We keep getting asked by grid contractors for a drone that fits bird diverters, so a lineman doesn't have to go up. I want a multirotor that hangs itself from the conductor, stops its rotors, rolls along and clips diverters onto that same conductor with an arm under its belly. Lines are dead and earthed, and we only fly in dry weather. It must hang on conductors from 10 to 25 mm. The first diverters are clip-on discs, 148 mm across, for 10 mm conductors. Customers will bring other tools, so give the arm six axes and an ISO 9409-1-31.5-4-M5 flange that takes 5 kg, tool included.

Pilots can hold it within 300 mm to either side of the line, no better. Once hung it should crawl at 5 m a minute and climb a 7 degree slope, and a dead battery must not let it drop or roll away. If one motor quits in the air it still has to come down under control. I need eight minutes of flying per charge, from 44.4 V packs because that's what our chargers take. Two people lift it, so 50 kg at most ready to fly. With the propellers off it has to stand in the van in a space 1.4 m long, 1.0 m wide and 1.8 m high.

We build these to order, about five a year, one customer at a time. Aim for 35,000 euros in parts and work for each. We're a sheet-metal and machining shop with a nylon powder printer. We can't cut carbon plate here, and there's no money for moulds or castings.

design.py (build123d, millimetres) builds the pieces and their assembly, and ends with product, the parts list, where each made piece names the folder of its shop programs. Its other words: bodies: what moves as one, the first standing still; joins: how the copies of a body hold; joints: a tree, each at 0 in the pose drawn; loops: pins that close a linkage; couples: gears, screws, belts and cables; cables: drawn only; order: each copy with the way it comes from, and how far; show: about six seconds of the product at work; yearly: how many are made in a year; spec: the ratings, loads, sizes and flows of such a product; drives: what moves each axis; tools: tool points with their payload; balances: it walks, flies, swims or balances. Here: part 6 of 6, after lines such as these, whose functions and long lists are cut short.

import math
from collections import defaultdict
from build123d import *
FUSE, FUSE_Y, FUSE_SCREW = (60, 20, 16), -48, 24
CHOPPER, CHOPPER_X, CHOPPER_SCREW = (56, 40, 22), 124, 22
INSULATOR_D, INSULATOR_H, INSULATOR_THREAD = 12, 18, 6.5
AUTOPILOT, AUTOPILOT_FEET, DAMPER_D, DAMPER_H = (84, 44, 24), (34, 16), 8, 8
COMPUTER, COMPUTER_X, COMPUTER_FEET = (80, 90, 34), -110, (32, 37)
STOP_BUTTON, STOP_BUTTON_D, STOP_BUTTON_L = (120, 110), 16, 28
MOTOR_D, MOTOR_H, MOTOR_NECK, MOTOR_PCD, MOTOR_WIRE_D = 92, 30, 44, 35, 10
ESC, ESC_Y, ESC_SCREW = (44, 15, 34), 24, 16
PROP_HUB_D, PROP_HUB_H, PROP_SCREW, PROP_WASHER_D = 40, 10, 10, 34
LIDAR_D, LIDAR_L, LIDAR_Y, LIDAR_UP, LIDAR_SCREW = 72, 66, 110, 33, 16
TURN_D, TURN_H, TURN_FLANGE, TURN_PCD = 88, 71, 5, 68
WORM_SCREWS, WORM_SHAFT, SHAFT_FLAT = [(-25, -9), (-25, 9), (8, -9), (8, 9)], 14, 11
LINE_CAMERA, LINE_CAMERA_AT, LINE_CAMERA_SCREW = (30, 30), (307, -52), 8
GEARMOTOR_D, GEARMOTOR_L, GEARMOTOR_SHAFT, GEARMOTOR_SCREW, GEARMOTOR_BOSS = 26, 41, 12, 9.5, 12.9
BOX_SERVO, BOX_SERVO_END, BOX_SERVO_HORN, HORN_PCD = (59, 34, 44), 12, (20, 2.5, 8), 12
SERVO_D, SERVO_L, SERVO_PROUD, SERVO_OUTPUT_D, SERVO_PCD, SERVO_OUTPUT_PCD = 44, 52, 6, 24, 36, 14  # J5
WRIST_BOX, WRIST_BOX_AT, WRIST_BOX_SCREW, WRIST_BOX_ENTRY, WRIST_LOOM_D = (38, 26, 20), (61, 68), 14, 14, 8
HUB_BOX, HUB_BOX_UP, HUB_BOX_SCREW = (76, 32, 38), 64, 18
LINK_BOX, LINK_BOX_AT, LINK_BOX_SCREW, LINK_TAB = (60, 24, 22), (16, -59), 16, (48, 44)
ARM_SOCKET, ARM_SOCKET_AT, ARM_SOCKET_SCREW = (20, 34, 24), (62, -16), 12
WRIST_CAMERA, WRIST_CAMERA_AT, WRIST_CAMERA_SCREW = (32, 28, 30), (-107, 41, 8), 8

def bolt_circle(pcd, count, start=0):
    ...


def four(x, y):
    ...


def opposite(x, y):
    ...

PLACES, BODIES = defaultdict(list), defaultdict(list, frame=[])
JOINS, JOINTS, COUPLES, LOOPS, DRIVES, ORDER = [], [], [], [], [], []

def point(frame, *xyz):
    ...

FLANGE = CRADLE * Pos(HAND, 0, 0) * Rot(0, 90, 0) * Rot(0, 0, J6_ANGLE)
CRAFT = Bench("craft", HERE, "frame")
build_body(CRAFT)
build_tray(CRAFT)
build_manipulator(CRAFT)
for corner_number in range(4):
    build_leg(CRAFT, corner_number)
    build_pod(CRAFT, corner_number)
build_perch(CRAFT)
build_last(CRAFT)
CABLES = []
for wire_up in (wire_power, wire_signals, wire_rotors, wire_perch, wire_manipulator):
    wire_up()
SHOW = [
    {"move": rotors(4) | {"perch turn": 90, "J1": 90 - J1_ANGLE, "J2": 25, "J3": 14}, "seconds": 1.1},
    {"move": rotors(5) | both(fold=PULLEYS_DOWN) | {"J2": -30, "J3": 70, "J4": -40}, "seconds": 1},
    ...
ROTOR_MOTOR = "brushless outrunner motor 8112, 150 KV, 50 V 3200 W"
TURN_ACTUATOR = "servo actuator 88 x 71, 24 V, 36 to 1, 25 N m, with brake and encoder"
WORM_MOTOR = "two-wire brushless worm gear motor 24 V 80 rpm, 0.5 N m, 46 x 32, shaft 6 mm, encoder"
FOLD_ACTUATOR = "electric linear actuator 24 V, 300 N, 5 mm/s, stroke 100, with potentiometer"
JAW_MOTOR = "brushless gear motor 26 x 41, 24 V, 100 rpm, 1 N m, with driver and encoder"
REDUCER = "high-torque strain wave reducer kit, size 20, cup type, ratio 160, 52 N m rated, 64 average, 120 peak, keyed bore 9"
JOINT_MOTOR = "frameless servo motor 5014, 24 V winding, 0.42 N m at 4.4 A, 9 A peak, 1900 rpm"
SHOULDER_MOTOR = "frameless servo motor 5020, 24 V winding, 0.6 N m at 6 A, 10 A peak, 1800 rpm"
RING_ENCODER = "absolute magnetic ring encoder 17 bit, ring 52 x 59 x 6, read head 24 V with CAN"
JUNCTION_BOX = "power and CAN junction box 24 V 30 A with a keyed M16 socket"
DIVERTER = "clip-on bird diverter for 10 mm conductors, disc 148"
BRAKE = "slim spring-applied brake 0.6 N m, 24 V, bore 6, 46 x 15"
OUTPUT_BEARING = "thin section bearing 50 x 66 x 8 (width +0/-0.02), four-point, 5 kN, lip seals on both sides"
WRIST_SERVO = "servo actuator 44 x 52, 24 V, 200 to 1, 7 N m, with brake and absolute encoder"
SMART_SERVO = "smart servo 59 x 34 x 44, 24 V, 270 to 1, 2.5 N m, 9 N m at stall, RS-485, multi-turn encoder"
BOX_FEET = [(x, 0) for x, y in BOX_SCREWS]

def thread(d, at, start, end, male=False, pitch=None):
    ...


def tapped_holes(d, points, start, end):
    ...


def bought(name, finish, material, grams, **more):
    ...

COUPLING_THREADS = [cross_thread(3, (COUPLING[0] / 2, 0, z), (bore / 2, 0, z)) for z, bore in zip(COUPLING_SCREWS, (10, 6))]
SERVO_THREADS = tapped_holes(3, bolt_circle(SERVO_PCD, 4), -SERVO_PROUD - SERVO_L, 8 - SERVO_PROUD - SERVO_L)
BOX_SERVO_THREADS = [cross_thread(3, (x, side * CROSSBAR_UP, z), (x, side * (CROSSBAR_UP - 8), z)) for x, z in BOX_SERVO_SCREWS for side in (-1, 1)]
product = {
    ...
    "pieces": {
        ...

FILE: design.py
        "Motor stator": bought(ROTOR_MOTOR, "aluminium", "aluminium, steel and copper", 290, threads=tapped_holes(4, bolt_circle(MOTOR_PCD, 4, 45), 0, 8)),
        "Motor magnet ring": bought(ROTOR_MOTOR, "black paint", "steel and magnets", 110),
        "Motor bell": bought(ROTOR_MOTOR, "aluminium", "aluminium", 80, threads=tapped_holes(4, opposite(PROP_SCREW, 0), MOTOR_H, MOTOR_H - 7)),
        "Right propeller": bought("carbon propeller 26 x 8.5, right hand", "#2b3038 plastic", "carbon fibre", 85),
        "Left propeller": bought("carbon propeller 26 x 8.5, left hand", "#2b3038 plastic", "carbon fibre", 85),
        "Motor controller": bought("brushless speed controller 12S 80 A with heat sink and enable input", "black paint", "aluminium", 60, threads=tapped_holes(3, opposite(ESC_SCREW, 0), 0, 8)),
        "Status lamp": bought("navigation lamp, three green LEDs, 50 V 0.5 W", "#2fb36a plastic", "PC", 5),
        "Battery": bought("lithium polymer battery 12S 44.4 V 22 Ah with protection, thermistor and CAN gauge", "black plastic", "lithium polymer", 6000),
        "Battery plug": bought("two-pole battery plug, 8 mm contacts, 110 A, 300 A peak", "#e8a51c plastic", "PA6", 14),
        "Power coupler": bought("anti-spark plug pair, 8 mm contacts, 110 A, 300 A peak", "#e8a51c plastic", "PA6", 40),
        "Rotor coupler": bought("keyed plug pair, two 90 A contacts and three signal pins", "#e8a51c plastic", "PA6", 16),
        "Battery strap": bought("webbing strap 25 mm with cam buckle", "black fabric", "fabric", 45),
        "Insulator": bought("standoff insulator M4 x 18, two blind inserts", "red plastic", "PA6-GF30", 4,
                            threads=[thread(4, (0, 0), 0, INSULATOR_THREAD), thread(4, (0, 0), INSULATOR_H, INSULATOR_H - INSULATOR_THREAD)]),
        "Converter 24 V": bought("fused DC-DC converter 48 V to 24 V 500 W", "aluminium", "aluminium", 110, threads=tapped_holes(3, BOX_FEET, 0, 8)),
        "Converter 12 V": bought("fused DC-DC converter 48 V to 12 V 100 W", "aluminium", "aluminium", 80, threads=tapped_holes(3, BOX_FEET, 0, 8)),
        "Converter 5 V": bought("fused DC-DC converter 48 V to 5 V 40 W", "aluminium", "aluminium", 60, threads=tapped_holes(3, BOX_FEET, 0, 8)),
        "Stop contactor": bought("DC contactor 24 V 30 A", "aluminium", "aluminium", 70, threads=tapped_holes(3, BOX_FEET, 0, 8)),
        "Video transmitter": bought("video and data link 12 V 6 W", "aluminium", "aluminium", 70, threads=tapped_holes(3, BOX_FEET, 0, 8)),
        "Pilot receiver": bought("radio receiver 5 V 1 W", "aluminium", "aluminium", 30, threads=tapped_holes(3, BOX_FEET, 0, 8)),
        "Autopilot": bought("autopilot 5 V 3 W in a shielded case", "black paint", "aluminium", 100, threads=tapped_holes(3, four(*AUTOPILOT_FEET), 0, 8)),
        "Damper": bought("rubber buffer 8 x 8, M3 male and female", "black rubber", "rubber", 2, threads=[thread(3, (0, 0), 0, 4), thread(3, (0, 0), DAMPER_H, DAMPER_H + 6, male=True)]),
        "Companion computer": bought("companion computer 12 V 15 W in a shielded case", "black paint", "aluminium", 300, threads=tapped_holes(3, four(*COMPUTER_FEET), 0, 8)),
        "Stop button": bought("emergency stop button 16 mm, two break contacts, 24 V 3 A", "red plastic", "PA6", 20, threads=[thread(STOP_BUTTON_D, (0, 0), 0, -STOP_BUTTON_L, male=True, pitch=1)]),
        "Panel nut": bought("panel nut M16 x 1", "nickel", "brass", 3, threads=[thread(STOP_BUTTON_D, (0, 0), 0, 3, pitch=1)]),
        "Antenna": bought("GNSS antenna with receiver, 5 V 0.5 W", "black plastic", "ASA", 55, threads=[thread(4, (0, 0), 0, -8, male=True)]),
        "Lidar": bought("scanning lidar 5 V 2 W", "black plastic", "PC", 190, threads=tapped_holes(3, four(LIDAR_SCREW, LIDAR_SCREW), 0, 8)),
        "Turn actuator case": bought(TURN_ACTUATOR, "black paint", "aluminium", 650, threads=tapped_holes(5, bolt_circle(TURN_PCD, 4), 0, 10)),
        "Turn actuator output": bought(TURN_ACTUATOR, "aluminium", "aluminium", 250, threads=tapped_holes(5, bolt_circle(TURN_PCD, 4, 45), TURN_H, TURN_H - TURN_FLANGE)),
        "Worm gear motor": bought(WORM_MOTOR, "zinc alloy", "zinc alloy", 160, threads=tapped_holes(3, WORM_SCREWS, 0, -5)),
        "Worm gear motor encoder": bought(WORM_MOTOR, "black plastic", "PA6", 8),
        "Worm gear motor shaft": bought(WORM_MOTOR, "steel", "steel", 8),
        "Wheel coupling": bought("beam coupling 18 x 22, bores 6 and 10", "black anodised", "aluminium", 12, threads=COUPLING_THREADS),
        "Actuator gearbox": bought(FOLD_ACTUATOR, "black plastic", "PA6-GF30", 60),
        "Actuator barrel": bought(FOLD_ACTUATOR, "aluminium", "aluminium", 32),
        "Actuator rod": bought(FOLD_ACTUATOR, "aluminium", "aluminium", 18),
        "Jaw motor": bought(JAW_MOTOR, "steel", "steel", 90, threads=tapped_holes(2.5, opposite(GEARMOTOR_SCREW, 0), 0, -6)),
        "Jaw motor shaft": bought(JAW_MOTOR, "steel", "steel", 8),
        "Line camera": bought("depth camera 5 V 1.5 W", "white plastic", "ABS", 40, threads=tapped_holes(3, opposite(LINE_CAMERA_SCREW, 0), -12, 12)),
        "Wrist camera": bought("camera 24 V 1 W in a copper-shielded case", "copper", "ABS", 30, threads=tapped_holes(3, opposite(WRIST_CAMERA_SCREW, 0), 0, 8)),
        "Circular spline": bought(REDUCER, "grey steel", "cast iron", 130),
        "Flexspline": bought(REDUCER, "bright steel", "alloy steel", 56),
        "Wave generator": bought(REDUCER, "bright steel", "bearing steel", 84),
        "Joint stator": bought(JOINT_MOTOR, "copper", "laminated silicon steel", 112.3),
        "Joint rotor": bought(JOINT_MOTOR, "nickel", "steel ring with neodymium magnets", 48.8),
        "Shoulder stator": bought(SHOULDER_MOTOR, "copper", "laminated silicon steel", 152),
        "Shoulder rotor": bought(SHOULDER_MOTOR, "nickel", "steel ring with neodymium magnets", 65),
        "Scale ring": bought(RING_ENCODER, "black paint", "steel ring with bonded ferrite", 20),
        "Read head": bought(RING_ENCODER, "black plastic", "PA6", 4),
        "Plug boot": bought("rubber boot of a moulded six-pole plug lead, for a 15.5 hole", "black rubber", "rubber", 2),
        "Brake body": bought(BRAKE, "zinc steel", "mild steel S235", 105),
        "Brake disc": bought(BRAKE, "black paint", "steel hub, aluminium disc with linings", 13),
        "Output bearing inner ring": bought(OUTPUT_BEARING, "ground steel", "bearing steel", 25.4),
        "Output bearing outer ring": bought(OUTPUT_BEARING, "ground steel", "bearing steel", 37),
        "Bearing 688 inner ring": {"bought": "BEARING 688"},
        "Bearing 688 outer ring": {"bought": "BEARING 688"},
        "Bearing 695 inner ring": {"bought": "BEARING 695"},
        "Bearing 695 outer ring": {"bought": "BEARING 695"},
        "Bearing 6800 inner ring": {"bought": "BEARING 6800"},
        "Bearing 6800 outer ring": {"bought": "BEARING 6800"},
        "Bearing 6801 inner ring": {"bought": "BEARING 6801"},
        "Bearing 6801 outer ring": {"bought": "BEARING 6801"},
        "Bearing 6901 inner ring": {"bought": "BEARING 6901"},
        "Bearing 6901 outer ring": {"bought": "BEARING 6901"},
        "Flanged bush": bought("flanged plain bush 10 x 12 x 4, flange 18, plastic", "dark grey plastic", "filled pa6", 0.4),
        "Key 3x3x8": bought("parallel key DIN 6885 A 3 x 3 x 8", "steel", "steel C45", 0.5),
        "Key 2x2x6": bought("parallel key DIN 6885 A 2 x 2 x 6", "steel", "steel C45", 0.2),
        "Encoder magnet": {"bought": "MAGNET 6x2.5"},
        "Wrist servo case": bought(WRIST_SERVO, "black paint", "aluminium, steel and copper", 325, threads=SERVO_THREADS),
        "Wrist servo output": bought(WRIST_SERVO, "steel", "steel", 40, threads=tapped_holes(3, bolt_circle(SERVO_OUTPUT_PCD, 4, 45), 0, -8)),
        "Box servo case": bought(SMART_SERVO, "black paint", "aluminium, steel and copper", 160, threads=BOX_SERVO_THREADS),
        "Box servo horn": bought(SMART_SERVO, "aluminium", "aluminium", 7, threads=tapped_holes(2.5, bolt_circle(HORN_PCD, 4, 45), 0, -6.5)),
        "Wrist junction box": bought("power and bus junction box 24 V 8 A with five keyed sockets", "black plastic", "ABS", 16, threads=tapped_holes(3, opposite(WRIST_BOX_SCREW, 0), 0, 8)),
        "Elbow sensor": bought("absolute magnetic angle sensor 14 bit, 24 V", "#7fb2e0 plastic", "PA6", 12),
        "Arm socket": bought("keyed power and bus socket 24 V 30 A", "#23508c plastic", "PA6", 20, threads=tapped_holes(4, opposite(0, ARM_SOCKET_SCREW), 0, 8)),
        "Arm hub": bought(JUNCTION_BOX, "black plastic", "ABS", 60, threads=tapped_holes(4, opposite(HUB_BOX_SCREW, 0), 0, 8)),
        "Arm hub socket": bought(JUNCTION_BOX, "nickel", "brass", 14),
        "Servo gateway": bought("CAN to RS-485 gateway 24 V 1 W in a finned case", "dark grey anodised", "aluminium", 30),
        "Camera link": bought("USB to Ethernet camera link 24 V 3 W", "black plastic", "ABS", 40, threads=tapped_holes(4, opposite(LINK_BOX_SCREW, 0), 0, 8)),
        "Elbow rope": bought("steel wire rope 3 mm, 7 x 19, 5 kN", "blackened steel", "stainless steel 316", 39, flexible=True),
        "Wrist tendon": bought("braided aramid cord 2 mm, 3 kN", "black fabric", "aramid", 3, flexible=True),
        "Rope nipple": bought("swaged ball nipple 7 mm", "stainless steel", "stainless steel 316", 1),
        "Sheave": bought("grooved guide roller 3 x 14 x 6 with its own bearing", "black plastic", "steel and acetal", 3),
        "Diverter clip": bought(DIVERTER, "black plastic", "PA6", 8, prop=True),
        "Diverter disc": bought(DIVERTER, "#ff6a13 plastic", "ABS", 50, prop=True),
        "Guide pin": bought("hardened dowel pin 8 m6 x 100, steel, ISO 8734", "ground steel", "hardened steel, 60 HRC", 39.5),
        "Knee stop pin": bought("hardened dowel pin 6 m6 x 70, steel, ISO 8734", "ground steel", "hardened steel, 60 HRC", 15.5),
        "Washer M3": {"bought": "ISO7089 M3"},
        "Perch cable tie": bought("cable tie 2.5 x 100, nylon, 80 N", "black plastic", "pa66", 0.3, flexible=True),
        "Cover cable tie": bought("cable tie 2.5 x 250, nylon, 80 N", "black plastic", "pa66", 0.7, flexible=True),
        "Upper arm cable tie": bought("cable tie 2.5 x 160, nylon, 80 N", "black plastic", "pa66", 0.4, flexible=True),
        "Forearm cable tie": bought("cable tie 2.5 x 160, nylon, 80 N", "black plastic", "pa66", 0.4, flexible=True),
        "Lower deck grommet": bought("rubber grommet for a 25 mm hole, 25 x 19, 2 mm panel", "black rubber", "rubber", 3, flexible=True),
        "Loom grommet": bought("rubber grommet for a 40 mm hole, 40 x 32, 3 mm panel", "black rubber", "rubber", 7, flexible=True),
        "Grommet": bought("rubber grommet for a 25 mm hole, 25 x 19, 3 mm panel", "black rubber", "rubber", 3.3, flexible=True),
        "Fuse holder": bought("four-way holder with 58 V blade fuses of 20, 5, 3 and 30 A", "black plastic", "PA6", 30, threads=tapped_holes(3, opposite(FUSE_SCREW, 0), 0, 8)),
        "Brake chopper": bought("shunt regulator for 24 V, clamps at 27 V, 100 W, with resistor and 2200 uF", "aluminium", "aluminium", 75, threads=tapped_holes(3, opposite(CHOPPER_SCREW, 0), 0, 8)),
        "Dowel pin": {"bought": "ISO2338 5x12"},
        "Tapping screw 2.9x13": {"bought": "TAPPING 2.9x13"},
        "Jaw nut": {"bought": "ISO4032 M8"},
        "Tension screw": {"bought": "ISO4017 M5x40"},
        "Jam nut": {"bought": "ISO4035 M5"},
        "Large washer M3": bought("washer 3.2 x 12 x 1", "stainless steel", "stainless steel 304", 0.8),
        "Large washer M4": bought("large washer ISO 7093 M4, 12 x 1, 300 HV", "zinc steel", "hardened steel", 0.8),
        "Large washer M5": bought("large washer ISO 7093 M5", "stainless steel", "stainless steel 304", 1.5),
        "Threaded spacer M3x10": bought("aluminium round spacer M3 x 10, threaded, outside 6", "aluminium", "aluminium", 0.6, threads=tapped_holes(3, [(0, 0)], 0, 10)),
        "Spacer M3x6": bought("aluminium round spacer M3 x 6, plain, outside 6", "aluminium", "aluminium", 0.3),
        "Spacer M4x5": bought("aluminium round spacer M4 x 5, plain, outside 8", "aluminium", "aluminium", 0.5),
        "Spacer M4x20": bought("aluminium round spacer M4 x 20, plain, outside 8", "aluminium", "aluminium", 2.0),
        "Spacer M5x10": bought("aluminium round spacer M5 x 10, plain, outside 10", "black anodised", "aluminium", 1.6),
        "Spacer M5x20": bought("aluminium round spacer M5 x 20, plain, outside 10", "aluminium", "aluminium", 3.2),
        "Button screw M3x6": {"bought": "ISO7380 M3x6"},
        "Button screw M3x8": {"bought": "ISO7380 M3x8"},
        "Button screw M3x10": {"bought": "ISO7380 M3x10"},
        "Button screw M3x12": {"bought": "ISO7380 M3x12"},
        "Button screw M3x14": {"bought": "ISO7380 M3x14"},
        "Button screw M4x8": {"bought": "ISO7380 M4x8"},
        "Button screw M4x10": {"bought": "ISO7380 M4x10"},
        "Button screw M4x14": {"bought": "ISO7380 M4x14"},
        "Button screw M4x16": {"bought": "ISO7380 M4x16"},
        "Button screw M5x10": {"bought": "ISO7380 M5x10"},
        "Button screw M5x12": {"bought": "ISO7380 M5x12"},
        "Button screw M5x14": {"bought": "ISO7380 M5x14"},
        "Cap screw M2.5x8": {"bought": "ISO4762 M2.5x8"},
        "Cap screw M2.5x12": {"bought": "ISO4762 M2.5x12"},
        "Cap screw M3x10": {"bought": "ISO4762 M3x10"},
        "Cap screw M3x12": {"bought": "ISO4762 M3x12"},
        "Cap screw M3x16": {"bought": "ISO4762 M3x16"},
        "Cap screw M3x30": {"bought": "ISO4762 M3x30"},
        "Cap screw M3x35": {"bought": "ISO4762 M3x35"},
        "Cap screw M3x40": {"bought": "ISO4762 M3x40"},
        "Cap screw M3x60": {"bought": "ISO4762 M3x60"},
        "Cap screw M4x8": {"bought": "ISO4762 M4x8"},
        "Cap screw M4x12": {"bought": "ISO4762 M4x12"},
        "Cap screw M4x14": {"bought": "ISO4762 M4x14"},
        "Cap screw M4x16": {"bought": "ISO4762 M4x16"},
        "Cap screw M4x20": {"bought": "ISO4762 M4x20"},
        "Cap screw M4x30": {"bought": "ISO4762 M4x30"},
        "Cap screw M4x35": {"bought": "ISO4762 M4x35"},
        "Cap screw M4x40": {"bought": "ISO4762 M4x40"},
        "Cap screw M4x65": {"bought": "ISO4762 M4x65"},
        "Cap screw M4x70": {"bought": "ISO4762 M4x70"},
        "Cap screw M4x75": {"bought": "ISO4762 M4x75"},
        "Cap screw M5x12": {"bought": "ISO4762 M5x12"},
        "Cap screw M5x20": {"bought": "ISO4762 M5x20"},
        "Cap screw M5x25": {"bought": "ISO4762 M5x25"},
        "Cap screw M5x50": {"bought": "ISO4762 M5x50"},
        "Cap screw M5x65": {"bought": "ISO4762 M5x65"},
        "Cap screw M5x75": {"bought": "ISO4762 M5x75"},
        "Cap screw M6x75": {"bought": "ISO4762 M6x75"},
        "Countersunk screw M2.5x16": {"bought": "ISO10642 M2.5x16"},
        "Countersunk screw M3x10": {"bought": "ISO10642 M3x10"},
        "Lock nut M3": {"bought": "ISO10511 M3"},
        "Lock nut M4": {"bought": "ISO10511 M4"},
        "Lock nut M5": {"bought": "ISO7040 M5"},
        "Lock nut M6": {"bought": "ISO7040 M6"},
        "Set screw M3x4": {"bought": "ISO4026 M3x4"},
    },
    "bodies": BODIES,
    # Screws without a lock nut are set in medium thread locker; "glue" at bearings, stators and rotors is retaining compound.
    "joins": JOINS,
    "joints": JOINTS,
    "loops": LOOPS,
    "couples": COUPLES,
    "drives": DRIVES,
    # Hanging in its hooks, the craft has its conductor 670 above the shoulder; the arm reaches 1030 to the clip's seat, and needs 800.
    # The payload counts the tool. Stowed, the wrist lies under the shoulder: J4 has its whole upward range once the elbow has opened 25 degrees.
    "tools": [{"on": "Tool flange-1", "at": point(FLANGE), "payload_kg": 5}],
    "balances": True,
    # Rails: 44.4 V from two protected 12S 22 Ah packs through anti-spark couplers to the bus bars (200 A in hover, 560 A for seconds).
    #   Each pack reports its voltage, current and charge to the autopilot by CAN. The leads are soldered into the bars on the bench.
    #   The charge plug (30 A) and the converters for 24 V 20 A, 12 V 8 A and 5 V 8 A have a fuse each.
    #   One contact of the stop button opens the contactor in the 24 V rail: the perch stays locked and the brakes of J2, J3 and J5 drop in.
    #   The other opens the enable line of all eight rotor controllers. Behind the contactor a chopper takes the braking energy.
    # Rotors: an 80 A controller for each motor in its pod; its 10 AWG pair and its signal and enable lead run inside the boom
    #   and part at a coupler in the boom's end. Each lamp hangs on the upper controller.
    # Perch, 24 V: the perch board's four bridges (3 A each) drive the wheel and fold motors; it reads the wheels' encoders and the folds' potentiometers through the white cables.
    #   The turn actuator has its own driver and takes power and CAN from that board.
    # Manipulator, 24 V and CAN through the arm socket, which feeds J1 and its read head: J1 to J3 each have a driver board (10 A a phase,
    #   8 A from the rail, 16 A for all three) with the rotor's encoder and a brake output, used at J2 and J3. The hub feeds J2 and its
    #   read head, J3, the elbow sensor, the RS-485 gateway, J4, and through the wrist's junction box J5, J6, the jaw motor and the camera,
    #   whose link under the shoulder sends its frames to the computer through the loom and the white cable.
    # 12 V: computer and video link. 5 V: autopilot, receiver, antennas (blue leads); lidars and line camera on the computer's ports.
    # Outside the 44.4 V rail a cable holds all cores of its unit, and its small plugs are left undrawn
    "cables": CABLES,
    "order": ORDER + CRAFT.steps,
    "show": SHOW,
    "spec": {"grams": 42000, "volts": 44.4},  # the take-off mass is an estimate: 40 to 45 kg
}
